**Background**

An engine builder moves finished large engines between assembly halls. Cranes reach only to the end of each hall, and an engine may wait for days at a station. The builder needs a heavy-duty lifting AGV: a battery-driven, trackless transporter that drives under a loaded pallet, lifts it, carries it in any direction and sets it down. The pallet is part of the supply. We expect to build ten sets a year.

**Goals**

- Carry 160 t, pallet included.
- Travel at 25 m/min or more on the level, and climb 5 % fully laden.
- Carry the pallet's feet at least 50 mm above a level floor, and be ready to drive off within 90 s of starting to lift.
- Turn on the spot inside an 11.5 m circle.
- Cover 3 km fully laden on one charge, and recharge within 2 hours from the shop's 380 V three-phase supply.
- Stop by itself before it strikes a standing person, in every direction of travel.
- Let one person set the load down within 3 minutes when power has failed.

**Constraints**

- Load platform at least 7.5 x 2.6 m, and no more than 1.75 m above the floor when parked.
- Vehicle and pallet together: at most 10.5 m long and 4.1 m wide.
- No wheel may put more than 15 t on the floor.
- The slope changes by at most 1.5 % at any joint in the floor, and joints are at least 10 m apart.
- The empty vehicle must hang from a 25 t crane.
- Electrical equipment to IP54. The route is closed to others, and an operator walks with the vehicle.
- This is a premium machine built to order; reliability comes before price.
- The maker is a heavy machine builder with its own fabrication, machining and paint shops, and the usual foundries, forges, moulders, heat treaters, platers and component dealers.

---

## What 160 t does to the floor

I allow 19.5 t for the vehicle, so 179.5 t stands on the wheels. The pallet rides 300 mm off the vehicle's middle, which keeps the control face outside the pallet's end. That offset adds 160 x 0.3 / 4.4 / 8 = 1.4 t to each wheel at one end.

| Choice | Option | At the brief's limits | Result |
|---|---|---|---|
| Wheels | 12 | 179.5 / 12 = 15.0 t, before any offset | no margin |
| | 16 | 11.2 t even, 12.6 t at the heavy end | taken |
| Steering | Mecanum wheels | 11 t rests on one or two narrow rollers | hard on the floor |
| | Slewing motor on each unit | eight more motors, reducers and brakes | more to fail |
| | Two driven wheels per unit, steered by their speed difference | no steering motor | taken |
| Lift | Separate lifting table | 1,569 + a 200 mm frame = 1,769 mm platform | over 1,750 |
| | Raise the body on its suspensions | no added height | taken |
| Actuator | Screw jacks | hold position, so a dip unloads a unit | out |
| | Hydraulic cylinders | share load through a hose | taken |

The controller must refuse to travel with more than 13.5 t on a tyre. The model still sets 13 t, which would stop the vehicle on the ramp, where a tyre at the heavy end can bear 13.2 t, so that limit has to be raised before release. I therefore size the running gear for 132.4 kN a wheel and 265 kN a unit. The 450 x 250 polyurethane tyres are rated at 14 t.

## A low body under a stiff pallet

The body is 720 mm high when lowered and rises 150 mm. The pallet has two tiers of 240 mm tube and an upper frame of 220 mm tube. Bearing bars under its six lower cross beams stand 790 mm above the floor. At 135 mm of lift the feet ride 720 + 135 + 1 (tarpaulin) - 790 = 66 mm up.

The last 15 mm of stroke is kept for the floor. A hose joins the two cylinders at each corner, so the body stands on four points. With a 1.5 % change of slope under an inner axle, one unit must extend 825 x 0.015 = 12.4 mm.

The frame is a welded grid, mostly of 20 mm plate: a hollow spine, two side webs, and wheel wells alternating with equipment bays. If the six bars share the load equally, each brings 262 kN, and each axle at the heavy end pushes up with 446 kN. The end bar overhangs the outer axle, so the moment is greatest over the inner one: 262 x (3.05 + 1.8 + 0.2) - 446 x 2.2 = 342 kN m. The four long webs alone, at the side webs' windows, would see about 76 MPa.

## One unit, from deck to tyre

**Lift.** The 140 mm rod is fixed under the deck and the 160 mm barrel stands on the wheels. Oil comes down the rod, so no hose crosses the swivel. At 265 kN the pressure is 265,000 / 20,106 = 13.2 MPa, against 16 MPa rated. Climbing force puts 15.4 kN on each unit at floor level. At full stroke the guides are 118 mm apart, and the piston's tape sees 74 kN / (160 x 40) = 12 MPa.

**Swivel.** The housing turns ±140° under the cylinder on a spherical roller thrust bearing of 1,290 kN static rating, 4.9 times the load. Four guide posts stop the barrel turning. At the swivel stop each takes 14.4 / (4 x 0.14) = 26 kN.

**Rocker.** Two 80 mm pins let the pair of wheels tilt ±3°, so both tyres bear.

**Drive.** Each wheel has a 15.9 N m motor, 5:1 spur gears and a 28:1 hub reducer.

- Rated torque is 15.9 x 140 x 0.9 = 2.0 kN m, against the reducer's 3.0. At the drive's overload it is 5.0 against 5.5.
- Sixteen wheels push 16 x 2.0 / 0.225 = 142 kN. A 5 % ramp needs 88 kN, plus 35 kN at an assumed 2 % rolling resistance.
- Holding on that ramp takes 8.8 N m at each motor; the brakes hold 16.
- The wheel sits 133 mm outside the gearcase, so the spindle's flange carries 17.6 kN m. The worst of its eight M16 screws sees 4 x 17,600 / (8 x 116) = 76 kN, below the roughly 110 kN clamp of grade 10.9.

## Cables that must turn and rise

Two motor cables, the encoder lead and the switch lead cross both swivel and stroke. A multi-axis energy chain lies in a trough on the frame and winds onto a drum on the yoke. Trunk cables and hoses run through the spine, over sills in its cross walls.

## Power, oil and a load that stays up

Two 153.6 V, 180 Ah batteries in series hold 55 kWh. Climbing at 25 m/min takes 123 kN x 0.417 m/s = 51 kW at the floor; the supply gives 307 V x 250 A = 77 kW. A 60 kW charger shares a bay with one battery.

Lifting takes 21.7 l for the cylinders and about 8.7 l for the accumulators. At 24 l/min that is 76 s. Poppet valves lock the oil in without current. With no power, one hand valve drains all four corners through 0.6 mm orifices, about 1.9 l/min each. The 10.6 l that lowers the pallet 66 mm takes about 85 s.

## Ten a year: cut, weld and machine

At this volume patterns and dies don't pay, so shapes start from plate, bar and tube.

| Pieces | Material | Process, and what it asks |
|---|---|---|
| Frame plates | S355, mostly 20 mm | laser, weld; flat outlines, threads cut in jigs before welding |
| Unit seats | S355, 40 mm | flame-cut, milled before welding, since the frame fits no mill here |
| Covers, doors | DC01, 2 mm | laser, fold, powder coat |
| Gearcases, cross members | S355, 58 mm | flame-cut or sawn, then milled |
| Swivel housings | S355 slab | flame-cut, turned, bored; a round register for the second chucking |
| Barrels with kingpins | S355 | turned, welded, then honed and ground; a relief where the stones run out |
| Piston rods; glands | C45, chromed; ductile iron | turned, rod ground |
| Spindles, rocker pins | 42CrMo4 | turned, ground |
| Drive gears | 16MnCr5 | hobbed, case-hardened |
| Valve blocks | S235 bar | drilled; straight galleries |
| Oil tank, cable trays | S235 | laser, fold or roll, weld |
| Board covers | PA12 | nylon powder printing |
| Deck cover | coated fabric | cut, creased hot |
| Pallet | S355 tube and plate | sawn, laser-cut, welded; long beams joined from halves |

Motors, reducers, tyres, bearings, seals, valves, batteries, drives and sensors are bought. A card sheet lies loose on the deck.

## Putting it together, and getting a unit out

1. Weld and paint the frame; fit contact edges and scanners.
2. Build each cylinder with its swivel, then the yoke, gearcases, motors and wheels.
3. Raise each unit into its seat and bolt it from above.
4. Fit valve stations, tank, batteries, cabinets, hoses and cables; close hatches and covers.
5. Weld the pallet.

For service over a pit, six M20 screws under a round hatch release a unit downward once its lines are off.

For the crane, four hoist rings and a bought lifting frame are to come with the vehicle; the model has only the threaded blocks for the rings so far. The frame is rated 22 t and weighs 3 t at most. Its 7.8 m beam carries a 2.6 m cross beam at each end, pivoted at the middle, so that both rings of an end pull alike.

## Check against the brief

| Target | Value | Verdict |
|---|---|---|
| 160 t | 13.2 MPa of 16 at the heaviest permitted unit | to be tested: frame, units and pallet under load |
| 25 m/min | 3,000 / 140 rpm on 450 mm = 30 m/min | met lengthwise; missed sideways when laden, at 9 m/min |
| 5 % ramp | 123 kN needed, 142 rated; with the heavy end downhill and the load's centre 2.5 m up, a tyre gains 160 x 0.05 x 2.5 / 4.4 / 8 = 0.6 t and bears 12.6 + 0.6 = 13.2 t, over the model's 13 t limit but under the 13.5 t that must replace it | missed with the heavy end downhill until that limit is raised; rolling resistance to be tested, and the load's true centre to be checked, since 24 mm to one side adds 160 x 0.024 / 1.6 / 8 = 0.3 t and reaches 13.5; further out, the heavy end must go uphill |
| Feet 50 mm up | 66, less the tyres' squash | to be measured under load |
| Lift in 90 s | 76 s | to be tested |
| 11.5 m circle | 10.2 m | met |
| 3 km laden | 55 kWh / 12 kWh per km = 4.6 km | to be tested |
| Recharge in 2 h | 55 / 60 = 0.9 h, plus taper | to be tested |
| Stop for people, every direction | legs shade the scanners sideways | missed when laden; each flank of the pallet needs a low safety scanner outside its legs, plugged into the vehicle, which also ends the sideways creep once its fields are tested |
| Set down in 3 min | about 85 s | to be tested |
| Platform 7.5 x 2.6 m, under 1.75 m | 8.44 x 2.94 m at 1.57 m; two lashing lugs on it rise to 1.70 m | met |
| 10.5 x 4.1 m | 9.2 x 3.66 m | met |
| 15 t a wheel | 12.6 t, and 12.6 + 0.6 = 13.2 t on the ramp; travel barred above 13 t now, and above 13.5 t once the limit is raised | met |
| 1.5 % slope change | 12.4 of 15 mm when crossed square; more at an angle | to be tested, with 2.6 mm to spare at best |
| 25 t crane | 19.5 t allowed for; sum of pieces about 20.5 t, on four 10 t hoist rings; with the lifting frame 20.5 + 3 = 23.5 t | to be weighed; two rings alone carry 20 t at most, and less on slanting slings, so it hangs only from its lifting frame, which loads all four alike, 20.5 / 4 = 5.1 t each |
| IP54 | specified for each electrical unit; bays only drained | certificates to be checked |
| Price | | not costed |

Weak spots that remain:

- Laden, the vehicle goes sideways or turns only at creep, while the operator holds an enabling key.
- The scanners rise with the body and miss a person lying down, so the closed route matters. They must hang on slides that keep them low enough to see that person at any lift; the contact edges have to make room.
- Steering a laden unit on the spot needs the drives' short overload. How long each turn lasts must still be worked out, and compared with the time that drives and motors can bear it.
- Stress at the gearcase's oil plugs is estimated at 250 MPa and needs a strain-gauge test.

## Blind flanks and high scanners

The model that follows has no flank scanners or scanner slides yet, and both hold up its release. For the flanks I still have to work out mounts that clear the pallet's slings, a plug and lead that part when the pallet is left behind, and how the safety controller knows that a pallet is aboard. For the slides it is a guide and a lead that allow the full 150 mm of lift, and the shape of the contact edges around them.

design.py (build123d, millimetres) builds the pieces and their assembly, and ends with product, the parts list, where each made piece names the folder of its shop programs. Its other words: bodies: what moves as one, the first standing still; joins: how the copies of a body hold; joints: a tree, each at 0 in the pose drawn; stops: copies that meet at the end of a range; couples: gears, screws, belts and cables; rolls: how it runs on the floor; cables: drawn only; order: each copy with the way it comes from, and how far; show: about six seconds of the product at work; along: threaded on before the wire is fixed; carries: the load of its use; yearly: how many are made in a year; spec: the ratings, loads, sizes and flows of such a product; drives: what moves each axis; tools: tool points with their payload. Part 1 of 6:

FILE: design.py
"""160 t knapsack lifting AGV with its pallet.

The body rides on eight twin-wheel units. Each unit lifts on an inverted hydraulic cylinder, swivels by the
difference between its two wheel speeds, and rocks so that both tyres bear. x runs across, y along, z up.
Heights on the body are those of the lowered vehicle; it is drawn LIFT_DRAWN higher.
"""

import math
from collections import defaultdict, namedtuple
from dataclasses import dataclass, replace

from build123d import *


# ---------------------------------------------------------------- ways to write sizes

COARSE = {3: 0.5, 4: 0.7, 5: 0.8, 6: 1, 8: 1.25, 10: 1.5, 12: 1.75, 16: 2, 20: 2.5, 36: 4}  # ISO 261 pitches
BASE = (Align.CENTER, Align.CENTER, Align.MIN)
Flap = namedtuple("Flap", "start end angle leg")  # a leg folded up from the edge start-end of a blank


@dataclass(frozen=True)
class Holes:
    """Like holes that go into a face. kind: drill, ream or tap; head: counterbore (diameter, depth); deeper: of the drilled core."""

    face: Plane
    spots: list
    d: float
    depth: float
    kind: str = "drill"
    through: bool = False
    fine: float = 0
    head: tuple = ()
    sink: float = 0
    deeper: float = 0
    pointed: bool = False

    @property
    def pitch(self):
        return self.fine or COARSE[self.d]

    @property
    def core(self):
        """The drill's size."""
        if self.kind == "ream":
            return round(self.d) - (0.5 if self.d > 13 else 0.3)
        return round(self.d - self.pitch + 0.001, 1) if self.kind == "tap" else self.d

    @property
    def core_depth(self):
        return self.deeper or self.depth + (3 * self.pitch if self.kind == "tap" else 0)


def top(z):
    return Plane.XY.offset(z)


def under(z):
    return Plane((0, 0, z), x_dir=(1, 0, 0), z_dir=(0, 0, -1))


def polar(r, angle):
    return r * math.cos(math.radians(angle)), r * math.sin(math.radians(angle))


def radial(d, angle, z):
    """The face on the outside of a cylinder."""
    return Plane((*polar(d / 2, angle), z), x_dir=(0, 0, 1), z_dir=(*polar(1, angle), 0))


def circle_of(pcd, count, start=0):
    return [polar(pcd / 2, start + 360 * k / count) for k in range(count)]


def corners(x, y, centre=(0, 0)):
    return [(centre[0] + i * x, centre[1] + j * y) for i, j in ((-1, -1), (1, -1), (1, 1), (-1, 1))]


def stepped(z, *steps, lead=1, bore=False):
    """A turned outline of (diameter, z) from z on; each step is (diameter, end). Its proud corners get a lead-in."""
    sign = -1 if bore else 1
    points = [(steps[0][0] - sign * 2 * lead, z), (steps[0][0], z + lead)]
    for (d, end), (following, _) in zip(steps, steps[1:]):
        c = lead if abs(following - d) >= 4 * lead else 0
        if sign * (following - d) > 0:
            points += [(d, end), (following - sign * 2 * c, end), (following, end + c)]
        else:
            points += [(d, end - c), (d - sign * 2 * c, end), (following, end)]
    d, end = steps[-1]
    return list(dict.fromkeys(points + [(d, end - lead), (d - sign * 2 * lead, end)]))


# ---------------------------------------------------------------- the vehicle

LENGTH, WIDTH, HEIGHT, CLEARANCE = 8720, 2800, 720, 80
STROKE, LIFT_DRAWN, REBOUND = 150, 50, 15  # a load is carried REBOUND short of the full stroke, so that the units can follow a dip
AXLES = (-3300, -1100, 1100, 3300)
UNIT_X = 800  # half the track
SWIVEL, ROCK = 140, 3  # degrees to each side
PAYLOAD_KG = 160000

# Frame, welded from plate
PLATE = 20
EDGE_BREAK = 0.5  # ground at 45 degrees on the cut edges that a hand meets
DECK_Z = HEIGHT - PLATE
CELL = 1100  # wells and bays are square
BAYS = (-2 * CELL, 0, 2 * CELL)
SPINE_X, SIDE_X = UNIT_X - CELL / 2, UNIT_X + CELL / 2  # faces of the webs toward the wells
SPLICE_Y, FRAME_Y = 1.5 * CELL, 3.5 * CELL
SIDE_END_Y, FACE_Y, DECK_END_Y = 4230, LENGTH / 2 - 30, LENGTH / 2 - 20
FLOOR_T, END_T = 12, 10
FLOOR_Z = CLEARANCE + FLOOR_T
SPINE_WINDOW = (600, 370, 300)  # length, height, middle
WELL_WINDOW = (700, 300, 340)
CABLE_WAY_W, CABLE_WAYS = 340, ((130, 163), (175, 208), (220, 256), (268, 378), (389, 555))  # each layer of hoses or cables lies on a sill
SILL_GUARD = (314, 2, 8)  # length, wall, legs; the layer is tied down to it
SLOT_Y, LASHING_SLOT = 2290, (290, 105, 288)  # takes a lashing hook in transit
RANGE_Y, RANGE_Z, RANGE_PITCH, RANGE_DEPTH = SLOT_Y, 560, 140, 60  # the beams meet the pallet's guard plates at every lift
RANGE_WINDOW = (120, 80, RANGE_Z)
AIR_INLETS = [(26 * k, WELL_WINDOW[2], 10, 240, 4) for k in range(-12, 13)]  # slots in the cover beside the charger
HOIST_BLOCK, HOIST_THREAD, HOIST_PLUG_L = (100, 100, 90), 36, 35  # four take M36 swivel hoist rings of 10 t when the vehicle is craned
HOIST_SPOTS = [(s * (SIDE_X - HOIST_BLOCK[0] / 2), FRAME_Y + HOIST_BLOCK[1] / 2) for s in (-1, 1)]
HOIST_SOCKET = Holes(top(HOIST_BLOCK[2]), [(0, 0)], HOIST_THREAD, 58, "tap")
RIB_X, RIB_H = 220, 160
SEAT_L, SEAT_T, SEAT_SLOT = 460, 40, 110
SEAT_Z = DECK_Z - SEAT_T
ROUND_HATCH_D, HATCH_GAP = 420, 2
HATCH = (1000, 960)  # the opening
LEDGE = (60, 15, 900)
LEDGE_PROUD = 35
POST_W, END_POST_W, POST_T = 80, 240, 28
POST_YS = (0.5 * CELL, 1.5 * CELL, 2.5 * CELL)
END_POST_Y = FRAME_Y - POST_W / 2 + END_POST_W / 2
OPENING_X, OPENING_Z = (40, 1170), (172, 640)
END_FRAME_X = 1290
# The contact edges stand 30 or more ahead of all covers, screws, buttons and both scanners. The scanners stop the vehicle from full speed;
# where their fields are muted it creeps at 0.15 m/s, and stops in 28
EDGE_H, END_EDGE_T, SIDE_EDGE_T, EDGE_CORNER = 55, 65, 90, 45
EDGE_Z = CLEARANCE + EDGE_H / 2
END_EDGE_L = 2 * (SIDE_X + PLATE + SIDE_EDGE_T)
SIDE_EDGE_YS, END_EDGE_XS, EDGE_LEAD_Y = (300, 1450, 2900, 4100), (-1100, -300, 300, 1100), 4180
SHELF_T, SHELF_HEEL = 8, 50
SHELF_Z = CLEARANCE + EDGE_H
SCANNER_D, SCANNER_H, SCANNER_PITCH, EDGE_TRAVEL = 80, 132, 30, 30
SCANNER_AT = tuple(face - EDGE_TRAVEL - SCANNER_D / 2 for face in (END_EDGE_L / 2, FACE_Y + END_EDGE_T))
BRACKET_T, BRACKET_W, BRACKET_SCREWS = 6, 44, [(-80, 0), (-110, 0)]  # the bracket's x runs out along the corner's diagonal
SCANNER_Z = SHELF_Z + SHELF_T + BRACKET_T

# Covers and doors
SKIN, SKIN_R = 2, 2
COVER_Z = (148, 698)
COVER_H, COVER_MID = COVER_Z[1] - COVER_Z[0], sum(COVER_Z) / 2
COVER_GAP, COVER_INSET, COVER_LIP = 4, 22, 26
COVER_SCREW_Z = COVER_H / 2 - 25
CORNER_CHAMFER, CORNER_X, CORNER_Y = 50, 1245, 3990
CORNER_SCREW_X, CORNER_SCREW_Y = 1265, 4020
SCANNER_CUT = (1292, 4050, 290)  # from x, from y, up to z; open as far as the end post, so that the scanner looks along the side
SCANNER_CUT_TOP = SCANNER_CUT[2] - COVER_MID
CHAMFER_HOLES = [(s * 22, 298 - COVER_MID, 6) for s in (-1, 1)]
DOOR_GAP, DOOR_SEAM_X, DOOR_DEPTH = 4, 460, 22
DOOR_H, DOOR_Z = OPENING_Z[1] - OPENING_Z[0] - 6, sum(OPENING_Z) / 2
WIDE_DOOR = (DOOR_SEAM_X + 2, OPENING_X[1] - DOOR_GAP)
NARROW_DOOR = (OPENING_X[0] + DOOR_GAP, DOOR_SEAM_X - 2)
HINGE_L, HINGE_T, HINGE_SCREW_X, HINGE_SCREW_ZS = 420, 1.5, 20, (-160, 0, 160)
BUTTON_X, BUTTON_Z, BUTTON_PITCH, BUTTON_PLATE = 985, 455, 130, (280, 140)
PANEL_HOLE, SMALL_HOLE, LOCK_HOLE = 22.3, 16.2, 19.2  # IEC 60947-5-1 and cam lock cut-outs
ROW_Z, KEY_X, SWITCH_XS = 305, -1080, (-1020, -960, -900, -840)
SCREEN_AT, SCREEN, SCREEN_CUT, SCREEN_FRAME, SCREEN_FRAME_T = (-672, 441), (235, 176), (205, 146), (295, 236), 3
SCREEN_SCREWS, GLASS = corners(110, 80), (162, 122)
LOCK_X, LOCK_ZS, TONGUE_L = 500, (415, 358), 40  # either tongue turns past the other lock
AERIAL_AT = (750, 580)  # outside the steel, behind the tarpaulin's skirt
DOOR_POST, DOOR_POST_X, CATCH_X = (60, DECK_Z - FLOOR_Z, 6), 455, 440  # behind the seam, for the locks and a magnet
SOUNDER_AT, SOCKET_AT = (750, 430), (-750, 270)  # the socket is at the far end
SOUNDER_CUT, SOUNDER_SCREWS = 56, [(-33, 0), (33, 0)]
SOCKET_CUT, SOCKET_SCREWS, SOCKET_DEPTH = 100, corners(52, 52), 90
SOCKET_PORT, SOCKET_SETBACK, MAINS_D, MAINS_GLAND_L = 140, 26, 30, 30  # the inlet stands on the cabinet's floor, and the door swings clear of it
INLET_STAND, INLET_FOOT, INLET_SCREWS = (170, 255, 5), 60, [(-66, 38), (66, 38)]
TARP_T, TARP_R, TARP_DROP, TARP_PANELS = 1, 6, 230, 5
TARP_PITCH = 2 * DECK_END_Y / TARP_PANELS
TARP_WINDOW = (200, 90)  # for a rangefinder
EYELET_XS, EYELET_HEM, EYELET_HOLE = [390 * k for k in range(-3, 4)], 25, 13
SKIRT_Y, EYELET_Z = DECK_END_Y + TARP_R + TARP_T, HEIGHT - TARP_DROP + EYELET_HEM
CARD, CARD_AT = (2000, 1000, 3), (-70, -3810)

# Wheel and its gearing. z runs outward along the axle from the middle of the unit, x toward the motor
WHEEL_D, WHEEL_W, WHEEL_X, CORE_D = 450, 250, 325, 380
AXLE_Z = WHEEL_D / 2
HUB_IN, HUB_OUT = WHEEL_X - WHEEL_W / 2, WHEEL_X + WHEEL_W / 2
TAPER_D, TAPER_OD, TAPER_T, TAPER_B, TAPER_C = 100, 180, 37, 34, 29  # ISO 355, 30220
CONE_SEAT, CUP_SEAT, TAPER_STOP = TAPER_D - 0.03, TAPER_OD - 0.06, 164  # g6, so that the nut sets the cones; P7; the housing's shoulder
CONE_SHOULDER, PULLER_GAP = 116, 8  # a puller's claws get behind the inner cone
SEAL_D, SEAL_W = 150, 15  # ISO 6194, 150 x 180 x 15
SEAL_LEAD_D, SEAL_LEAD_L = 143, 6  # its lead-in on a shaft that goes in against the lip
NUT_OD, NUT_T, NUT_PITCH = 130, 18, 2  # ISO 2982, M100 x 2
BALL_D, BALL_OD, BALL_W, BALL_LIP = 25, 52, 15, 46  # ISO 15, 6205
INNER_SEAT, OUTER_SEAT = BALL_D + 0.01, BALL_OD - 0.02  # k5 and N7
CIRCLIP_T, CIRCLIP_GROOVE, CIRCLIP_SLOT = 2, 55, 2.15  # DIN 472, 52 x 2; its groove's diameter and width
CIRCLIP_B, CIRCLIP_LUG, CIRCLIP_HOLE, CIRCLIP_GAP = 4.7, 6.7, 2.5, 7.6  # widths at the back and at the lugs; plier holes; gap as fitted
YOKE_X, YOKE_Y, YOKE_H = 124, 225, 290
MOTOR_PLATE_T, CASE_T, POCKET = 10, 58, 27
CASE_Z = YOKE_X + MOTOR_PLATE_T
CASE_OUT = CASE_Z + CASE_T
MODULE, PINION_TEETH, IDLER_TEETH, GEAR_TEETH, HUB_RATIO = 3, 17, 55, 85, 28
BACKLASH = 0.15  # of each gear
RATIO = HUB_RATIO * GEAR_TEETH / PINION_TEETH
IDLER_X = MODULE * (GEAR_TEETH + IDLER_TEETH) / 2
MOTOR_X = IDLER_X + MODULE * (IDLER_TEETH + PINION_TEETH) / 2
GEAR_W, PINION_W, GEAR_Z = 20, 22, CASE_Z + 4
CASE_NOSE = (245, MOTOR_X + 90, 70)  # start of the taper, end, half height there
POCKETS = [(0, 266), (IDLER_X, 178), (MOTOR_X, 66)]  # x, diameter
BOSS_D, BOSS_H, IDLER_SHANK = 32, 5, 22
MOTOR_SQUARE, MOTOR_SPIGOT, MOTOR_PCD, MOTOR_L, MOTOR_FLANGE_T, MOTOR_SHAFT_L = 130, 110, 145, 320, 12, 50  # 130 servo flange
MOTOR_NM, MOTOR_RPM, GEARING_EFFICIENCY, OVERLOAD = 15.9, 3000, 0.9, 2.5  # the overload is the servo drive's 45 A; it swivels a fully laden unit on the spot
MOTOR_PLUG_Z, MOTOR_PLUG_H = -200, 90
MOTOR_SHOULDER, MOTOR_SHOULDER_Z, MOTOR_END_THREAD = 28, 3, 19  # the shaft is 22 k6 as sold, with a DIN 332 centre hole M8
END_WASHER = (9, 28, 3)  # ISO 7094; its screw draws the pinion's hub against the shaft's shoulder
PINION_Z, PINION_HUB = GEAR_Z - 1, 36
PINION_ENDS = (YOKE_X + MOTOR_SHOULDER_Z - PINION_Z, YOKE_X + MOTOR_SHAFT_L + 0.5 - PINION_Z)
SHAFT_D, KEY_W, KEY_L, KEY_SEAT, KEY_TOP = 22, 6, 20, 7.5, 13.8  # DIN 6885 key, 6 x 6
MOTOR_SPOTS = [(MOTOR_X + x, y) for x, y in circle_of(MOTOR_PCD, 4, -45)]  # the far two go on into the case
CROSS_T = 58  # faced on both sides
CROSS_Y = YOKE_Y - CROSS_T / 2
YOKE_BOLT_Z, SLEEVE_D, SLEEVE_L, SLEEVE_DEPTH = 112, 25, 35, 13  # an ISO 13337 sleeve round each bolt takes the wheel's load in shear
YOKE_BOLTS = corners(CROSS_Y, YOKE_BOLT_Z)
RIM_SPOTS = corners(65, 130)  # flush screws hold the motor plate on the oil bath's rim between the cross members
OIL_PORT_Z = POCKET - 5  # at the pocket's floor, where the wheel's load bends the rim least
CASE_CABLE_X, CASE_CLIP_YS = 186, (-100, 100)  # the far motor's cable lies on top of a gearcase
PILLAR_X, PILLAR_Y = 158, 150  # the cable tray stands on both gearcases
P_CLIP_D, P_CLIP_W, P_CLIP_T, P_CLIP_LINER, P_CLIP_BEND = 14, 12, 0.8, 1.5, 1.5  # bundle, band's width and thickness, rubber, upper leg's bend
P_CLIP_HOLE, P_CLIP_HX, P_CLIP_END = 5.3, 14, 20  # screw hole; from the bundle's axis to it, and to the legs' end
P_CLIP_RUN, P_CLIP_ARC, P_CLIP_WIDE = 6.5, 292, 14.4  # the rubber: straight, round the loop, across
SPIGOT_D, SPIGOT_L, SPINDLE_BORE, SPINDLE_PCD, HEX_AF, HEX_L = 80, 10, 36, 116, 80, 20
SPINDLE_Z = CASE_OUT - SPIGOT_L
SPIGOT_RECESS = SPIGOT_L + 0.4  # the spigot only centres the spindle; its flange alone bears on the gearcase
DOWEL_D, DOWEL_L = 10, 50  # ISO 8752 spring pin
SPINDLE_DOWEL_SPOTS = circle_of(SPINDLE_PCD, 4, 22.5)  # between the flange's screws; they take the reducer's reaction torque
HUB_STOPS = (WHEEL_X - 20, WHEEL_X + 20)
WHEEL_NUT_Z = HUB_STOPS[1] + TAPER_T
HEX_Z = WHEEL_NUT_Z + NUT_T + 2
REDUCER_Z, REDUCER_RECESS = HEX_Z + HEX_L + 3, 310
REDUCER_D, REDUCER_FLANGE, REDUCER_PCD, REDUCER_FLANGE_T, REDUCER_L = 230, 290, 260, 14, 70
SHAFT_END, SHANK_D = REDUCER_Z + 40, 30
SPLINE_TEETH, SPLINE_L, SPLINE_LEAD = 6, 35, 2  # ISO 14, 6 x 26 x 30, hardened; the reducer's sun slides on it, centred by the flanks
SUN_SPLINE = (26, 30, 6)  # root, tip, width
SPLINE_ROOT, SPLINE_TIP, SPLINE_W = (size - play for size, play in zip(SUN_SPLINE, (0.2, 0.3, 0.04)))
SPLINE_Z = SHAFT_END - SPLINE_L
SHAFT_NECK = (25, SPLINE_Z - 20, SPLINE_Z)  # the cutter runs out in it
KEY_Z = GEAR_Z + GEAR_W / 2 - 1

CASE_SCREWS = Holes(under(POCKET), circle_of(SPINDLE_PCD, 8), 17.5, CASE_T - POCKET, through=True, head=(26, 16.5))
CASE_DOWELS = Holes(top(CASE_T), SPINDLE_DOWEL_SPOTS, DOWEL_D, 20)
CASE_BOLTS = Holes(top(CASE_T), YOKE_BOLTS, 22, CASE_T, through=True, head=(33, 28))
CASE_SLEEVES = Holes(under(0), YOKE_BOLTS, SLEEVE_D, SLEEVE_DEPTH)
CASE_CLIP_SCREWS = Holes(Plane((0, YOKE_H / 2, CASE_CABLE_X - P_CLIP_HX - CASE_Z), x_dir=(1, 0, 0), z_dir=(0, 1, 0)), [(y, 0) for y in CASE_CLIP_YS], 5, 13, "tap")
CASE_PILLAR_SCREWS = Holes(Plane((0, YOKE_H / 2, PILLAR_X - CASE_Z), x_dir=(1, 0, 0), z_dir=(0, 1, 0)), [(-PILLAR_Y, 0), (PILLAR_Y, 0)], 8, 16, "tap")
CASE_OIL_PORTS = [Holes(Plane((0, s * YOKE_H / 2, OIL_PORT_Z), x_dir=(1, 0, 0), z_dir=(0, s, 0)), [(0, 0)], 10, 10, "tap", fine=1, deeper=14) for s in (1, -1)]  # filler, drain
CASE_MOTOR_SCREWS = Holes(under(0), MOTOR_SPOTS[:2], 8, 18, "tap")
CASE_RIM_SCREWS = Holes(under(0), RIM_SPOTS, 6, 12, "tap")
CASE_IDLER_SEAT = Holes(under(POCKET - BOSS_H), [(IDLER_X, 0)], IDLER_SHANK, CASE_T - POCKET + BOSS_H, "ream", through=True)
CASE_SHAFT_ROOM = Holes(under(POCKET), [(MOTOR_X, 0)], PINION_HUB + 4, 26.5)
PLATE_SLEEVES = Holes(top(MOTOR_PLATE_T), YOKE_BOLTS, SLEEVE_D, MOTOR_PLATE_T, through=True)
PLATE_SCREWS = Holes(top(MOTOR_PLATE_T), MOTOR_SPOTS[2:], 8, MOTOR_PLATE_T, "tap", through=True)
PLATE_PASSAGES = Holes(top(MOTOR_PLATE_T), MOTOR_SPOTS[:2], 9, MOTOR_PLATE_T, through=True)
PLATE_RIM_HOLES = Holes(under(0), RIM_SPOTS, 6.6, MOTOR_PLATE_T, through=True, sink=13.44)
SPINDLE_OUT = stepped(SPINDLE_Z, (SPIGOT_D - 0.1, CASE_OUT), (SEAL_D, HUB_STOPS[0] - TAPER_T - PULLER_GAP), (CONE_SHOULDER, HUB_STOPS[0] - TAPER_T),
                      (CONE_SEAT, WHEEL_NUT_Z - 6), (TAPER_D, HEX_Z), (94, HEX_Z + HEX_L))
SPINDLE_IN = stepped(SPINDLE_Z, (OUTER_SEAT, SPINDLE_Z + BALL_W), (BALL_LIP, SPINDLE_Z + BALL_W + 3), (SPINDLE_BORE, HEX_Z + HEX_L), lead=0.5, bore=True)
SPINDLE_SCREWS = Holes(under(CASE_OUT), circle_of(SPINDLE_PCD, 8), 16, 30, "tap")
SPINDLE_DOWELS = Holes(under(CASE_OUT), [(x, -y) for x, y in SPINDLE_DOWEL_SPOTS], DOWEL_D, DOWEL_L - CASE_DOWELS.depth + 2)
CORE_OUT = stepped(HUB_IN, (CORE_D, HUB_OUT), lead=2)
CORE_IN = stepped(HUB_IN, (CUP_SEAT, HUB_STOPS[0]), (TAPER_STOP, HUB_STOPS[1]), (CUP_SEAT, REDUCER_Z), (REDUCER_RECESS, HUB_OUT), bore=True)
CORE_SCREWS = Holes(top(REDUCER_Z), circle_of(REDUCER_PCD, 6), 16, 30, "tap")
SHRINK_SEAT = SHAFT_D + 0.03  # the keyed input gear goes on at 150 C
SHAFT_OUT = stepped(GEAR_Z - 3, (SHRINK_SEAT, GEAR_Z + GEAR_W), (INNER_SEAT, SPINDLE_Z + BALL_W), (SHANK_D, SPLINE_Z - 10), (SPLINE_TIP, SHAFT_END), lead=0.5)[:-2] + [
    (SPLINE_TIP, SHAFT_END - SPLINE_LEAD), (SPLINE_TIP - 2 * SPLINE_LEAD, SHAFT_END),
]
IDLER_LIP, IDLER_HUB, IDLER_L = 3, 66, 25  # its bearing's outer ring lies between the lip and a circlip in the hub
IDLER_HUB_ROOM, IDLER_HUB_ROOM_DEPTH = IDLER_HUB + 6, 4  # in the pocket's floor, round the boss
CIRCLIP_Z = IDLER_LIP + BALL_W
IDLER_IN = stepped(0, (BALL_LIP, IDLER_LIP), (OUTER_SEAT, IDLER_L), lead=0.5, bore=True)
IDLER_PIN_OUT = stepped(-5, (BOSS_D, 0), (INNER_SEAT, BALL_W - 0.2), (IDLER_SHANK + 0.04, 45), lead=0.5)

# Rocker and swivel, heights from the floor
PIN_D, PIN_HEAD, PIN_HEAD_T, PIN_PCD = 80, 120, 10, 102
HOUSING_X, HOUSING_Y, HOUSING_Z, HOUSING_CORNER = 119, 160, (90, 290), 30
REGISTER_D, REGISTER_Z = 230, 128  # turned with the lower seat, and gripped while the upper one is bored
BUSH_OD, BUSH_L, BUSH_FLANGE, ROCKER_FLOAT = 90, 45, 110, 0.5  # end float a side
BUSH_FLANGE_T = YOKE_Y - CROSS_T - HOUSING_Y - ROCKER_FLOAT
BUSH_BORE = PIN_D + 0.1  # closes by 0.05 as the bush is pressed in
SWIVEL_STOPS = (161, 181)  # the thrust bearing above carries the unit's load; the taper bearing below guides and preloads it
THRUST_OD, THRUST_H, THRUST_C, THRUST_STOP = 170, 42, 20.5, 146  # ISO 104, 29320
THRUST_SEAT, WASHER_SEAT = THRUST_OD - 0.04, TAPER_D + 0.04
RECESS_D, RECESS_Z = 204, 240
HOUSING_IN = stepped(HOUSING_Z[0], (CUP_SEAT, SWIVEL_STOPS[0]), (TAPER_STOP, SWIVEL_STOPS[0] + 6), (THRUST_STOP, SWIVEL_STOPS[1]),
                     (THRUST_SEAT, SWIVEL_STOPS[1] + 24), (CUP_SEAT, RECESS_Z), (RECESS_D, HOUSING_Z[1]), bore=True)
HOUSING_SEATS = [Holes(Plane((0, s * HOUSING_Y, AXLE_Z), x_dir=(1, 0, 0), z_dir=(0, s, 0)), [(0, 0)], BUSH_OD, BUSH_L + 3) for s in (1, -1)]
GREASE_Z, GREASE_GROOVE = -20, (87, 8)  # from the bush's flange; diameter and width of the groove round its outside
HOUSING_NIPPLES = [  # to both rocker bushes, and to the room under the swivel's bearings
    Holes(under(REGISTER_Z), [(0, s * (HOUSING_Y + GREASE_Z)) for s in (-1, 1)], 8, 9, "tap", fine=1, deeper=AXLE_Z - BUSH_OD / 2 - REGISTER_Z + 1),
    Holes(radial(REGISTER_D, 45, 111), [(0, 0)], 8, 9, "tap", fine=1, deeper=(REGISTER_D - TAPER_OD) / 2 + 1),
]
BUSH_GREASE_HOLES = [Holes(radial(GREASE_GROOVE[0], angle, GREASE_Z), [(0, 0)], 5, 4, through=True) for angle in range(45, 360, 90)]
SENSOR_SCREWS = [(-60, 135), (60, 135)]
HOUSING_SCREWS = Holes(top(HOUSING_Z[1]), SENSOR_SCREWS, 6, 14, "tap")
BUSH_OUT = stepped(-BUSH_L, (BUSH_OD + 0.05, 0), (BUSH_FLANGE, BUSH_FLANGE_T), lead=0.5)
BUSH_IN = stepped(-BUSH_L, (BUSH_BORE, BUSH_FLANGE_T), lead=0.5, bore=True)
PIN_L = YOKE_Y - HOUSING_Y + BUSH_L - 2
PIN_OUT = stepped(-PIN_L, (PIN_D - 0.08, 0), (PIN_HEAD, PIN_HEAD_T))
PIN_HOLES = Holes(top(PIN_HEAD_T), circle_of(PIN_PCD, 2), 9, PIN_HEAD_T, through=True)
STOP_NOSE, STOP_FOOT, STOP_BLOCK_T, STOP_BLOCK_YS = 40, 140, 40, (135, 175, 217)  # widths; tip of the nose, front and back of the foot
STOP_RING_Z, STOP_RING_T, STOP_RING_D, SECTOR_R = 385, 25, 250, 166
SECTOR_ANGLE = 180 - SWIVEL
MAST_W, MAST_T, MAST_FOOT, MAST_Z, MAST_REACH, MAST_HOLE_Y, MAST_HOLE = 70, 5, 292, 440, 110, 295, 46
MAST_SCREW_ZS = (310, 350)
TRAY_Z, TRAY_T, TRAY_D, TRAY_HOLE = 465, 3, 690, 400
TRAY_SLOT = (18, MAST_HOLE_Y, 90, 50, 15)
DRUM_D, DRUM_H = 480, 50
# The cables cross swivel and stroke in a multi-axis energy chain. Its outer run lies still in a trough on the frame, its inner run on the tray
# round the drum, and the U between them rolls along in the gap, at a radius of 117
CHAIN_D, CHAIN_ANCHOR, CHAIN_TURN = 50, 45, -65  # angles of both end brackets, and of the U
CHAIN_BRACKET, CHAIN_SCREWS = (50, 48), [(0, -16), (0, 16)]
TROUGH_RS, TROUGH_T, TROUGH_ANGLES, TROUGH_WALL_R = (455, 570), 8, (-125, 100), 524
CHAIN_RS, CHAIN_Z = ((DRUM_D + CHAIN_D) / 2, TROUGH_WALL_R - CHAIN_D / 2), TRAY_Z + TRAY_T
TROUGH_WALL_ARC = CHAIN_ANCHOR - TROUGH_ANGLES[0] - 1
PILLAR_L = TRAY_Z - AXLE_Z - YOKE_H / 2
ENTRY_PITCH, ENTRY_RISE = 16, 14  # the two motor cables lie side by side, the encoder's lead above them, the limit switches' below
LEAD_HOLE = (48, 335)  # x, z
STRAP, STRAP_BEND_Z, STRAP_SCREWS = (60, 65, 5), 65, [(-16, 100), (16, 100)]  # on a yoke, which keeps its height as the body rises
CROSS_STRAP_SCREWS = Holes(top(CROSS_T), [(x, z - AXLE_Z) for x, z in STRAP_SCREWS], 6, 14, "tap")
CROSS_PIN_SCREWS = Holes(top(CROSS_T), circle_of(PIN_PCD, 2) + [(0, z - AXLE_Z) for z in MAST_SCREW_ZS], 8, 18, "tap")
CROSS_LEAD_HOLES = Holes(top(CROSS_T), [(s * LEAD_HOLE[0], LEAD_HOLE[1] - AXLE_Z) for s in (-1, 1)], 20, CROSS_T, through=True)
CROSS_ENDS = [Plane((s * YOKE_X, 0, CROSS_T / 2), x_dir=(0, s, 0), z_dir=(s, 0, 0)) for s in (1, -1)]
CROSS_BOLTS = [Holes(end, [(-YOKE_BOLT_Z, 0), (YOKE_BOLT_Z, 0)], 20, 44, "tap", head=(SLEEVE_D, SLEEVE_DEPTH)) for end in CROSS_ENDS]
RING_MODULE, RING_TEETH, ENCODER_TEETH, RING_W, RING_Z = 2, 108, 18, 10, 293
ENCODER_Y = RING_MODULE * (RING_TEETH + ENCODER_TEETH) / 2
ENCODER_SHAFT, ENCODER_D, ENCODER_L = 6, 36, 40
ENCODER_HUB, ENCODER_HUB_L, ENCODER_FLAT = 25, 10, 2.5
ENCODER_SET_SCREW = Holes(Plane((0, ENCODER_HUB / 2, RING_W + ENCODER_HUB_L / 2), x_dir=(1, 0, 0), z_dir=(0, 1, 0)), [(0, 0)], 4, 12, "tap", deeper=13.5)
SPACER_L, SENSOR_PLATE, SENSOR_PLATE_Y = 25, (140, 50, 5), 131
SWITCH_SPOTS, SWITCH_GAP = [(-37, 140), (37, 140)], 2.5  # shielded, so that they see the sector above and not the stop block beside them
SENSOR_PLATE_Z = HOUSING_Z[1] + SPACER_L
SENSOR_SEATS = Holes(top(SENSOR_PLATE[2]), [(0, ENCODER_Y)] + SWITCH_SPOTS, 12, SENSOR_PLATE[2], "tap", through=True, fine=1)

# Lift cylinder, heights from the floor when lowered
BORE, ROD_D, ROD_PLAY, BARREL_D, GEAR_SEAT = 160, 140, 0.1, 200, 198
WORKING_MPA, RELIEF_MPA = 16, 20
BARREL_Z, BARREL_TOP, PISTON_Z, PISTON_L = 269, 574, 275, 80
WELD_BEVEL, RING_SEAT = 8, GEAR_SEAT + 0.1
HONE_RELIEF = BORE + 2  # the bore is honed after welding, and the stones run out here
SWIVEL_NUT_Z, THRUST_TOP = SWIVEL_STOPS[0] - TAPER_T - NUT_T, SWIVEL_STOPS[1] + THRUST_H
KINGPIN_OUT = [  # the weld lies flush in the bevel, so that the ring gear passes over it
    *stepped(SWIVEL_NUT_Z - 2, (TAPER_D, SWIVEL_NUT_Z + NUT_T + 6), (CONE_SEAT, SWIVEL_STOPS[1]), (WASHER_SEAT, THRUST_TOP))[:-2],
    (WASHER_SEAT, THRUST_TOP), (SEAL_LEAD_D, THRUST_TOP), (SEAL_D, THRUST_TOP + SEAL_LEAD_L),
    *stepped(THRUST_TOP, (SEAL_D, RECESS_Z + 4), (GEAR_SEAT - 2, BARREL_Z))[2:-2],
    (GEAR_SEAT - 2, BARREL_Z - WELD_BEVEL), (GEAR_SEAT - 2 - 2 * WELD_BEVEL, BARREL_Z), (HONE_RELIEF - 0.1, BARREL_Z), *stepped(BARREL_Z, (HONE_RELIEF - 0.1, PISTON_Z))[2:],
]
BARREL_OUT = stepped(BARREL_Z, (RING_SEAT, RING_Z + RING_W), (BARREL_D, BARREL_TOP))
BARREL_IN = stepped(BARREL_Z, (HONE_RELIEF, PISTON_Z + 4), (BORE, BARREL_TOP), lead=1.5, bore=True)
GLAND_Z, GLAND_FLANGE_T, GLAND_PCD = PISTON_Z + PISTON_L + STROKE, 16, 180
GLAND_TOP = BARREL_TOP + GLAND_FLANGE_T
GLAND_SPOTS = circle_of(GLAND_PCD, 12, 15)  # grade 12.9: they stop the piston at relief pressure
BARREL_SCREWS = Holes(top(BARREL_TOP), GLAND_SPOTS, 10, 18, "tap")
BARREL_VENT = Holes(Plane((BARREL_D / 2, 0, GLAND_Z - 5), x_dir=(0, 1, 0), z_dir=(1, 0, 0)), [(0, 0)], 8, 11, "tap", deeper=21)
GUIDE_T, GUIDE_OD, GUIDE_ID, GUIDE_Y, GUIDE_EAR = 20, 212, 158, 140, 105
NECK_TOP = GLAND_TOP + GUIDE_T  # the gland's neck centres the guide plate
WIPER_OD, WIPER_W, WIPER_LIP, WIPER_LIP_T = 152, 8, 147, 3  # a closed groove; the rod bush passes its lip
WIPER_Z = NECK_TOP - WIPER_LIP_T - WIPER_W
ROD_BUSH_OD, ROD_BUSH_L = 145, 60  # at the top of the gland, and the band at the piston's foot: 118 apart at full stroke
ROD_BUSH_Z = WIPER_Z - ROD_BUSH_L
GLAND_OUT = stepped(GLAND_Z, (BORE - 0.06, BARREL_TOP), (BARREL_D, GLAND_TOP), (GUIDE_ID - 0.05, NECK_TOP), lead=0.8)
GLAND_IN = stepped(GLAND_Z, (ROD_D + 2, ROD_BUSH_Z), (ROD_BUSH_OD, WIPER_Z), (WIPER_LIP, NECK_TOP), lead=0.5, bore=True)
GLAND_HOLES = Holes(top(GLAND_TOP), GLAND_SPOTS, 11, GLAND_FLANGE_T, through=True)
# At the swivel's stop the drives' peak is 14.4 kN m. Four posts take 26 kN each, and four spring pins pass it from their plate to the barrel
POST_D, POST_BUSH_OD, POST_SHANK, POST_FOOT, POST_ANGLES = 70, 75, 65, 425, (30, 150)
DOWEL_SPOTS = circle_of(GLAND_PCD, 4)
BARREL_DOWELS = Holes(top(BARREL_TOP), DOWEL_SPOTS, DOWEL_D, 16)
GLAND_DOWELS = Holes(top(GLAND_TOP), DOWEL_SPOTS, DOWEL_D, GLAND_FLANGE_T, through=True)
GUIDE_DOWELS = Holes(top(GUIDE_T), DOWEL_SPOTS, DOWEL_D, GUIDE_T, through=True)
POST_SPOTS = [spot for angle in POST_ANGLES for spot in circle_of(2 * GUIDE_Y, 2, angle)]
MAGNET_OD, MAGNET_EAR = 34, 60
GUIDE_HOLES = Holes(top(GUIDE_T), GLAND_SPOTS, 11, GUIDE_T, through=True, head=(18, 10.5))
FLANGE_Z, FLANGE_D, FLANGE_SPIGOT, FLANGE_SPIGOT_H, FLANGE_WEB, FLANGE_PCD = 616, 380, 200, 6, 24, 330
ROD_SPIGOT, ROD_TOP, ROD_SCREW_SPOTS = 60, 662, circle_of(100, 6)  # six M20 keep the rod's shoulder shut under braking
ROD_SCREW_Z = FLANGE_Z + FLANGE_WEB
ROD_OUT = stepped(PISTON_Z, (BORE - 0.8, PISTON_Z + PISTON_L), (ROD_D - ROD_PLAY, FLANGE_Z), (ROD_SPIGOT - 0.04, ROD_TOP), lead=1.5)
ROD_SCREWS = Holes(top(FLANGE_Z), ROD_SCREW_SPOTS, 20, 35, "tap")
OIL_WAY, ROD_PORT = 20.5, Holes(top(ROD_TOP), [(0, 0)], 22, 18, "tap", fine=1.5)  # ISO 9974-1 port, M22 x 1.5
ROD_IN = stepped(PISTON_Z, (ROD_D, PISTON_Z + 2), (OIL_WAY, ROD_TOP), lead=0.5, bore=True)  # the recess lets oil under the seated piston
PISTON_GROOVES = [(145, PISTON_Z + 52, PISTON_Z + 64), (157, PISTON_Z + 6, PISTON_Z + 46)]  # seal; guide tape, which runs in the oil
POST_OUT = stepped(POST_FOOT, (POST_D - 0.2, FLANGE_Z), (POST_SHANK + 0.06, SEAT_Z - 1))  # their play leaves the guiding to the rod
FLANGE_OUT = stepped(FLANGE_Z, (FLANGE_D, SEAT_Z), (FLANGE_SPIGOT - 0.4, SEAT_Z + FLANGE_SPIGOT_H))
FLANGE_IN = stepped(FLANGE_Z, (ROD_SPIGOT, ROD_SCREW_Z), (ROD_D, SEAT_Z + FLANGE_SPIGOT_H), bore=True)
FLANGE_ROD_HOLES = Holes(top(ROD_SCREW_Z), ROD_SCREW_SPOTS, 22, FLANGE_WEB, through=True)
SEAT_BOLTS, HATCH_SCREWS = circle_of(FLANGE_PCD, 6), circle_of(380, 3, 30)
FLANGE_BOLTS = Holes(top(SEAT_Z), SEAT_BOLTS, 20, SEAT_Z - FLANGE_Z, "tap", through=True)
FLANGE_POST_SEATS = Holes(top(SEAT_Z), POST_SPOTS, POST_SHANK, SEAT_Z - FLANGE_Z, through=True)
FLANGE_TOOLING = Holes(top(SEAT_Z), corners(45, 169) + corners(174, 34), 6.6, SEAT_Z - FLANGE_Z, through=True)  # hold it on the mill's table
FLANGE_SENSOR_PORT = Holes(top(SEAT_Z), [(0, GUIDE_Y)], 18, 18, "tap", fine=1.5, deeper=SEAT_Z - FLANGE_Z)
SEAT_HOLES = Holes(top(SEAT_T), SEAT_BOLTS, 22, SEAT_T, through=True, head=(33, 21))
SEAT_SCREWS = Holes(top(SEAT_T), HATCH_SCREWS, 10, 20, "tap")
SEAT_TOOLING = Holes(top(SEAT_T), corners(170, 180) + corners(170, 120), 6.6, SEAT_T, through=True)  # hold it on the mill's table
ROUND_HATCH_HOLES = Holes(top(PLATE), HATCH_SCREWS, 11, PLATE, through=True, sink=22.4)
HATCH_EYE = Holes(top(PLATE), [(0, 0)], 12, PLATE, "tap", through=True)  # takes a DIN 580 eye bolt to lift a hatch

# A unit's station on the bulkhead of the next bay: x as seen from the bay, z up
EAR_PITCH, DEVICE_H, DEVICE_Z, EAR_T = 230, 200, 470, 3
DRIVE_XS, DRIVE_DEPTH = (400, 280), 170
CABLE_BUSH_AT, CABLE_BUSH_D = (140, 550), 60
HOSE_NOTCH = (130, 50)
BLOCK_AT, BLOCK = (-305, 470), (250, 100, 60)
BLOCK_SCREWS, GALLERY_D, GALLERY_Y, SIDE_PORT_Y, BOTTOM_PORT_X = [(-85, -36), (85, -36)], 18, -15, 26, 25
VALVE_XS = {"raise": -75, "spring": -25, "relief": 25, "lower": 75}  # the spring valve shuts the accumulator off
BOARD_AT, BOARD, BOARD_T, STANDOFF_L = (20, 275), (130, 80), 1.6, 12
BOARD_SCREWS = corners(60, 35)
BOARD_PLUGS = {"raise": (-42, 30), "lower": (-16, 30), "stroke": (10, 30), "swivel": (38, 30), "pressure": (-42, -30), "stop": (-16, -30), "range": (10, -30), "bus": (38, -30),
               "spring": (-50, 0)}
LID, LID_WALL, LID_SCREWS, LID_HOLE = (142, 92, 42), 3, [(-88, 0), (88, 0)], 18
LID_FOOT, LID_RIM, GASKET_T, GASKET_SEAT = 6, 4, 3, 2  # the foam is squeezed by a third
LEAD_DS = {name: {"swivel": 6, "bus": 8}.get(name, 5) for name in BOARD_PLUGS}
BLOCK_TOP = Plane((0, BLOCK[1] / 2, BLOCK[2] / 2), x_dir=(1, 0, 0), z_dir=(0, 1, 0))
BLOCK_BOTTOM = Plane((0, -BLOCK[1] / 2, BLOCK[2] / 2), x_dir=(1, 0, 0), z_dir=(0, -1, 0))
BLOCK_ENDS = [Plane((s * BLOCK[0] / 2, 0, BLOCK[2] / 2), x_dir=(0, 1, 0), z_dir=(s, 0, 0)) for s in (1, -1)]
BLOCK_HOLES = {  # ISO 9974-1 ports. One gallery joins the cylinder, its neighbour, the sensor and the noses of the four valves
    "cylinder": Holes(BLOCK_ENDS[0], [(GALLERY_Y, 0)], 22, 16, "tap", fine=1.5, pointed=True),
    "gallery": Holes(BLOCK_ENDS[0], [(GALLERY_Y, 0)], GALLERY_D, BLOCK[0] / 2 - VALVE_XS["raise"], pointed=True),
    "return": Holes(BLOCK_ENDS[0], [(SIDE_PORT_Y, 0)], 16, 14, "tap", fine=1.5, pointed=True),
    "return way": Holes(BLOCK_ENDS[0], [(SIDE_PORT_Y, 0)], 10, BLOCK[0] / 2 - VALVE_XS["relief"]),
    "supply": Holes(BLOCK_ENDS[1], [(SIDE_PORT_Y, 0)], 16, 14, "tap", fine=1.5, pointed=True),
    "supply way": Holes(BLOCK_ENDS[1], [(SIDE_PORT_Y, 0)], 10, BLOCK[0] / 2 + VALVE_XS["raise"]),
    "accumulator": Holes(top(BLOCK[2]), [(VALVE_XS["spring"], SIDE_PORT_Y - 1)], 22, 16, "tap", fine=1.5, deeper=18.5, pointed=True),
    "accumulator way": Holes(top(BLOCK[2]), [(VALVE_XS["spring"], SIDE_PORT_Y - 1)], 10, BLOCK[2] / 2),
    "link": Holes(BLOCK_BOTTOM, [(-BOTTOM_PORT_X, 0)], 22, 16, "tap", fine=1.5, deeper=31, pointed=True),
    "sensor": Holes(BLOCK_BOTTOM, [(BOTTOM_PORT_X, 0)], 14, 13, "tap", fine=1.5, deeper=32, pointed=True),
    "screws": Holes(top(BLOCK[2]), BLOCK_SCREWS, 9, BLOCK[2], through=True),
}
# Two-way cartridge cavities: thread, chamber with the side port, and a reamed land for the nose's O-ring
CAVITY_SPOTS = [(x, 0) for x in VALVE_XS.values()]
CAVITY_THREADS = Holes(BLOCK_TOP, CAVITY_SPOTS, 20, 15, "tap", fine=1.5, deeper=32)
CAVITY_LANDS = Holes(BLOCK_TOP, CAVITY_SPOTS, 15, 46, "ream", deeper=BLOCK[1] / 2 - GALLERY_Y - 2)
CAVITY_LEADS, CAVITY_LEAD_ANGLE = [(22, 0), (17, CAVITY_THREADS.deeper)], 30  # diameter and depth of the cones that lead both O-rings in
FITTING_L, TEE_Z = 38, 22


def shifted(spots, by):
    return [(x + by[0], y + by[1]) for x, y in spots]


def ears(*xs):
    return [(x, DEVICE_Z + s * EAR_PITCH / 2) for x in xs for s in (-1, 1)]


STATION_HOLES = [
    Holes(top(PLATE), ears(*DRIVE_XS) + shifted(LID_SCREWS, BOARD_AT), 5, 11, "tap"),
    Holes(top(PLATE), shifted(BLOCK_SCREWS, BLOCK_AT), 8, PLATE, "tap", through=True),
    Holes(top(PLATE), shifted(BOARD_SCREWS, BOARD_AT), 3, 8, "tap"),
]

# Bays and cabinets
PANEL, PANEL_GAP, DEVICE_XS, CABINET_DEPTH = (620, 300, 6), 15, (-200, 0, 200), 190
CONTROL_XS = (-200, -40, 100, 250)  # the panel behind the screen takes four devices
PANEL_SCREWS = corners(290, 125, (0, DEVICE_Z))
BULKHEAD_HOLES = Holes(top(PLATE), PANEL_SCREWS, 8, PLATE, "tap", through=True)
PANEL_HOLES = Holes(top(PANEL[2]), ears(*sorted({*DEVICE_XS, *CONTROL_XS})), 5, PANEL[2], "tap", through=True)
BATTERY, BATTERY_Y, FOOT_T = (820, 540, 420), -190, 5
BATTERY_FEET = corners(432, 220)
# The tank is filled with 78 l, 300 deep. Cylinders and accumulators take 33 l at full stroke, which leaves 155 over the suction mouth
TANK, TANK_Y, TANK_T, TANK_FOOT, TANK_LID_T = (800, 330, 340), 290, 3, 50, 8
TANK_Z = 20
TANK_H = TANK_Z + TANK[2]
TANK_OPENING, TANK_GASKET_T, TANK_GASKET_SET = (740, 266), 2, 1.6
TANK_LID_Z = TANK_H + TANK_LID_T + TANK_GASKET_SET
TANK_SCREWS = [(128 * k, s * 148) for k in range(-3, 4) for s in (-1, 1)] + [(s * 384, 0) for s in (-1, 1)]
TANK_RIM_HOLES = Holes(top(TANK_LID_T), TANK_SCREWS, 8, TANK_LID_T, "tap", through=True)
BAFFLE_H, BAFFLE_WAYS = 280, (12, 100)  # its lower corners are cut off; the oil passes at the one far from the strainer
DRAIN_AT, DRAIN_BOSS = (-340, 0), (50, 12)
DRAIN_PORT = Holes(under(0), [(0, 0)], 22, DRAIN_BOSS[1], "tap", through=True, fine=1.5)
TANK_FEET = corners(435, 120)
CHARGER, CHARGER_FEET = (600, 330, 360), corners(335, 120)
AIR_OUTLETS = [(48 * k, TANK_Y, 20, 200, 8) for k in range(-5, 6)]  # the charger blows its warm air out through them
FLOOR_HOLES = Holes(top(FLOOR_T), shifted(BATTERY_FEET, (0, BATTERY_Y)) + shifted(TANK_FEET + CHARGER_FEET, (0, TANK_Y)), 10, FLOOR_T, "tap", through=True)
PUMP_AT, PUMP_FEET, PUMP_Z = (10, 20), corners(90, 95), 95
SUCTION_AT, FILTER_AT, FILLER_AT, LEVEL_AT, BLEED_AT = (270, -100), (-280, -55), (-280, 75), (180, -100), (-170, -110)
DIP, SUCTION_REACH, STRAINER = 335, 40, (60, 60)
FILTER_BOWL, FILTER_SCREWS, FILTER_PORT, LEVEL_H = 64, [(-56, 0), (56, 0)], (65, 60), 40  # the port's reach and height
TANK_LID_HOLES = [
    Holes(top(TANK_LID_T), shifted(PUMP_FEET, PUMP_AT) + shifted(FILTER_SCREWS, FILTER_AT), 8, TANK_LID_T, "tap", through=True),
    Holes(top(TANK_LID_T), [SUCTION_AT], 27, TANK_LID_T, "tap", through=True, fine=2),
    Holes(top(TANK_LID_T), [FILLER_AT, LEVEL_AT], 33, TANK_LID_T, "tap", through=True, fine=2),
    Holes(top(TANK_LID_T), [BLEED_AT], 16, TANK_LID_T, "tap", through=True, fine=1.5),
]
MANIFOLD, MANIFOLD_XS, HOSE_ZS = (340, 60, 110), (-120, -60, 60, 120), {"supply": 140, "return": 185}

MANIFOLD_Z = CLEARANCE + PLATE
MANIFOLD_SCREWS = [(-25, -20), (25, 20)]
MANIFOLD_SIDES = [Plane((0, s * MANIFOLD[1] / 2, 0), x_dir=(-s, 0, 0), z_dir=(0, s, 0)) for s in (1, -1)]
MANIFOLD_ENDS = [Plane((s * MANIFOLD[0] / 2, 0, 0), x_dir=(0, s, 0), z_dir=(s, 0, 0)) for s in (1, -1)]
MANIFOLD_HOLES = [
    *[Holes(end, [(0, z - MANIFOLD_Z) for z in HOSE_ZS.values()], 22, 16, "tap", fine=1.5, deeper=175) for end in MANIFOLD_ENDS],
    *[Holes(side, [(x, z - MANIFOLD_Z) for x in MANIFOLD_XS for z in HOSE_ZS.values()], 16, 14, "tap", fine=1.5, deeper=25) for side in MANIFOLD_SIDES],
    Holes(top(MANIFOLD[2]), MANIFOLD_SCREWS, 11, MANIFOLD[2], through=True),
]
MANIFOLD_Y = 100
SPINE_FLOOR_HOLES = Holes(top(PLATE), shifted(MANIFOLD_SCREWS, (0, MANIFOLD_Y)), 10, PLATE, "tap", through=True)
EARTH_AT, DOOR_EARTH_AT = (950, 4150), (-1120, 230)  # bare of paint; on the cabinet's floor, and by the hinge of the door before the mains inlet
# Without power, one hand valve behind a narrow door of the control end sets the load down: all four corners drain through it, each by an orifice and a check valve
LOWERING, LOWERING_AT, LOWERING_VALVE_X = (260, BLOCK[2], BLOCK[1]), (60, -4100), 80
LOWERING_XS, LOWERING_SCREWS = (-100, -64, -28, 8), [(-82, -20), (44, 20)]
LOWERING_ENDS = [Plane((s * LOWERING[0] / 2, 0, LOWERING[2] / 2), x_dir=(0, 0, 1), z_dir=(s, 0, 0)) for s in (1, -1)]
LOWERING_HOLES = {
    "plug": Holes(LOWERING_ENDS[1], [(GALLERY_Y, 0)], 22, 16, "tap", fine=1.5, pointed=True),
    "gallery": Holes(LOWERING_ENDS[1], [(GALLERY_Y, 0)], GALLERY_D, LOWERING[0] / 2 + LOWERING_VALVE_X, pointed=True),
    "inlets": Holes(top(LOWERING[2]), [(x, 0) for x in LOWERING_XS], 16, 14, "tap", fine=1.5, pointed=True),
    "inlet ways": Holes(top(LOWERING[2]), [(x, 0) for x in LOWERING_XS], 8, LOWERING[2] / 2 - GALLERY_Y),
    "return": Holes(LOWERING_ENDS[0], [(SIDE_PORT_Y, 0)], 16, 14, "tap", fine=1.5, pointed=True),
    "return way": Holes(LOWERING_ENDS[0], [(SIDE_PORT_Y, 0)], 10, LOWERING[0] / 2 - LOWERING_VALVE_X),
    "screws": Holes(top(LOWERING[2]), LOWERING_SCREWS, 9, LOWERING[2], through=True),
}
LOWERING_CAVITY = [replace(step, face=top(LOWERING[2]), spots=[(LOWERING_VALVE_X, 0)]) for step in (CAVITY_THREADS, CAVITY_LANDS)]
CABINET_FLOOR_SPOTS = [
    EARTH_AT, *[(x - SOCKET_AT[0], FACE_Y - SOCKET_SETBACK - y) for x, y in INLET_SCREWS], *[(-x, -y) for x, y in shifted(LOWERING_SCREWS, LOWERING_AT)],
]
CABINET_FLOOR_HOLES = Holes(top(FLOOR_T), CABINET_FLOOR_SPOTS, 8, FLOOR_T, "tap", through=True)

HATCH_SPOTS = corners(HATCH[0] / 2 - 18, 380)
HATCH_HOLES = Holes(top(PLATE), HATCH_SPOTS, 11, PLATE, through=True, sink=22.4)
LEDGE_HOLES = Holes(top(LEDGE[1]), [(LEDGE_PROUD - LEDGE[0] / 2 - 18, y) for _, y in HATCH_SPOTS[1:3]], 10, LEDGE[1], "tap", through=True)
POST_HOLES = Holes(top(POST_T), corners(COVER_INSET, COVER_SCREW_Z), 8, 16, "tap")
END_POST_HOLES = Holes(top(POST_T), [(y - END_POST_Y, s * COVER_SCREW_Z) for y in (FRAME_Y - COVER_INSET, CORNER_SCREW_Y) for s in (-1, 1)], 8, 16, "tap")
RANGE_HOLES = Holes(top(PLATE), [(RANGE_Y, RANGE_Z + s * RANGE_PITCH / 2) for s in (-1, 1)], 5, PLATE, "tap", through=True)
SIDE_EDGE_HOLES = Holes(top(PLATE), [(y, EDGE_Z) for y in (*SIDE_EDGE_YS[2:], EDGE_LEAD_Y)], 6.6, PLATE, through=True)
MID_EDGE_HOLES = Holes(top(PLATE), [(s * y, EDGE_Z) for y in SIDE_EDGE_YS[:2] for s in (-1, 1)], 6.6, PLATE, through=True)
HINGE_XS = [s * x for s in (-1, 1) for x in (WIDE_DOOR[1] + HINGE_SCREW_X, NARROW_DOOR[0] - HINGE_SCREW_X)]
END_FRAME_HOLES = [
    Holes(top(END_T), [(x, DOOR_Z + z) for x in HINGE_XS for z in HINGE_SCREW_ZS], 5, END_T, "tap", through=True),
    Holes(top(END_T), corners(CORNER_SCREW_X, COVER_SCREW_Z, (0, COVER_MID)), 8, END_T, "tap", through=True),
    Holes(top(END_T), [(x, EDGE_Z) for x in (*END_EDGE_XS, 0)], 6.6, END_T, through=True),
]
DOOR_POST_HOLES = Holes(top(DOOR_POST[2]), [(CATCH_X - DOOR_POST_X, 0)], 6, DOOR_POST[2], "tap", through=True)
SCANNER_SCREWS = [(0, -SCANNER_PITCH / 2), (0, SCANNER_PITCH / 2)]
BRACKET_HOLES = Holes(under(0), SCANNER_SCREWS, 5.5, BRACKET_T, through=True, sink=11.2)
SHELF_HOLES = Holes(top(SHELF_T), shifted([polar(x, 45) for x, _ in BRACKET_SCREWS], SCANNER_AT), 6, SHELF_T, "tap", through=True)

# ---------------------------------------------------------------- the pallet, about its own middle

PALLET_L, PALLET_W, PALLET_Y, TUNNEL_Z = 9000, 3400, 300, 830
TUBE_WALL, RING_WALL, TUBE_R = 8, 10, 16  # the beams that carry the bollards are thicker
BEAM, UPPER_BEAM, LEG = (200, 240), (200, 220), 200
BEAM_ZS = (TUNNEL_Z + BEAM[1] / 2, TUNNEL_Z + 1.5 * BEAM[1])
PALLET_TOP = TUNNEL_Z + 2 * BEAM[1]
LEG_YS = (-3850, -2600, -1000, 1000, 2600, 3850)
LEG_X = (PALLET_W - LEG) / 2
BEARING_BAR = (WIDTH + 100, BEAM[0], 40)  # the deck meets one under both webs of each cross beam, so that the feet ride 66 above the floor
FOOT_PLATE_T, SHEET_T, SHEET_INSET, SHEETS = 12, 6, 20, 5
GUSSET_T, GUSSET_Z = 15, (180, 600)  # at the leg, at the end
GUIDE_PLATE_Z, GUIDE_PLATE_NOSE, GUIDE_PLATE_SPLICE = 480, (100, 120), 1000
BOLLARD_D, BOLLARD_L, BOLLARD_Y, BOLLARD_Z = 90, 115, 2085, 935
KEEPER = (110, 40, 160)  # head, tail, drop
UPPER_L, UPPER_W, UPPER_YS = 8480, 2980, (-2400, -800, 800, 2400)
BEARER_YS = (*UPPER_YS, *(e * (UPPER_L - UPPER_BEAM[0]) / 2 for e in (-1, 1)))  # cross beams under the upper frame's pads
PAD, PAD_T, STITCH_T = 250, 15, 8
STITCHES, STITCH_W, STITCH_DEPTH = 15, 60, 70
UPPER_Z = PALLET_TOP + SHEET_T + PAD_T + STITCH_T
UPPER_TOP = UPPER_Z + UPPER_BEAM[1]
UPPER_SHEETS, UPPER_SHEET_T = 4, 10
STRIP = (150, UPPER_SHEET_T)  # flush with the sheets
UPPER_SHEET = ((UPPER_W - STRIP[0]) / 2 - SHEET_INSET, (UPPER_L - 2 * SHEET_INSET) / UPPER_SHEETS)
UPPER_CROSS_YS = [k * UPPER_SHEET[1] / 2 for k in range(1 - UPPER_SHEETS, UPPER_SHEETS)]  # under each seam and each sheet's middle
LUG, LUG_HOLE, LUG_ATS = (90, 135, 25), 36, [(-1385, -2950), (0, 400)]


# ---------------------------------------------------------------- sketches and features that many pieces use


def half_section(outside, inside=None):
    """Half of a turned piece's section, from its outlines of (diameter, z)."""
    inside = inside or [(0, outside[0][1]), (0, outside[-1][1])]
    with BuildSketch(Plane.XZ) as section:
        Polygon(*[(d / 2, z) for d, z in outside + inside[::-1]], align=None)
    return section.sketch


def band(inner, outer, z0, z1):
    return half_section([(outer, z0), (outer, z1)], [(inner, z0), (inner, z1)])


def plate(x0, x1, y0, y1, windows=(), rounds=(), corner=0):
    """A rectangular blank with windows (x, y, width, height, radius) and round holes (x, y, diameter)."""
    with BuildSketch() as blank:
        with Locations(((x0 + x1) / 2, (y0 + y1) / 2)):
            RectangleRounded(x1 - x0, y1 - y0, corner) if corner else Rectangle(x1 - x0, y1 - y0)
        for x, y, w, h, r in windows:
            with Locations((x, y)):
                RectangleRounded(w, h, r, mode=Mode.SUBTRACT)
        for x, y, d in rounds:
            with Locations((x, y)):
                Circle(d / 2, mode=Mode.SUBTRACT)
    return blank.sketch


def centred(w, h, **more):
    return plate(-w / 2, w / 2, -h / 2, h / 2, **more)


def sized(spots, d):
    return [(x, y, d) for x, y in spots]


def peg(d, z0, z1, spots=((0, 0),), mode=Mode.ADD):
    with Locations(*[(x, y, z0) for x, y in spots]):
        Cylinder(d / 2, z1 - z0, align=BASE, mode=mode)


def block(x0, x1, y0, y1, z0, z1, mode=Mode.ADD):
    with Locations((x0, y0, z0)):
        Box(x1 - x0, y1 - y0, z1 - z0, align=(Align.MIN,) * 3, mode=mode)
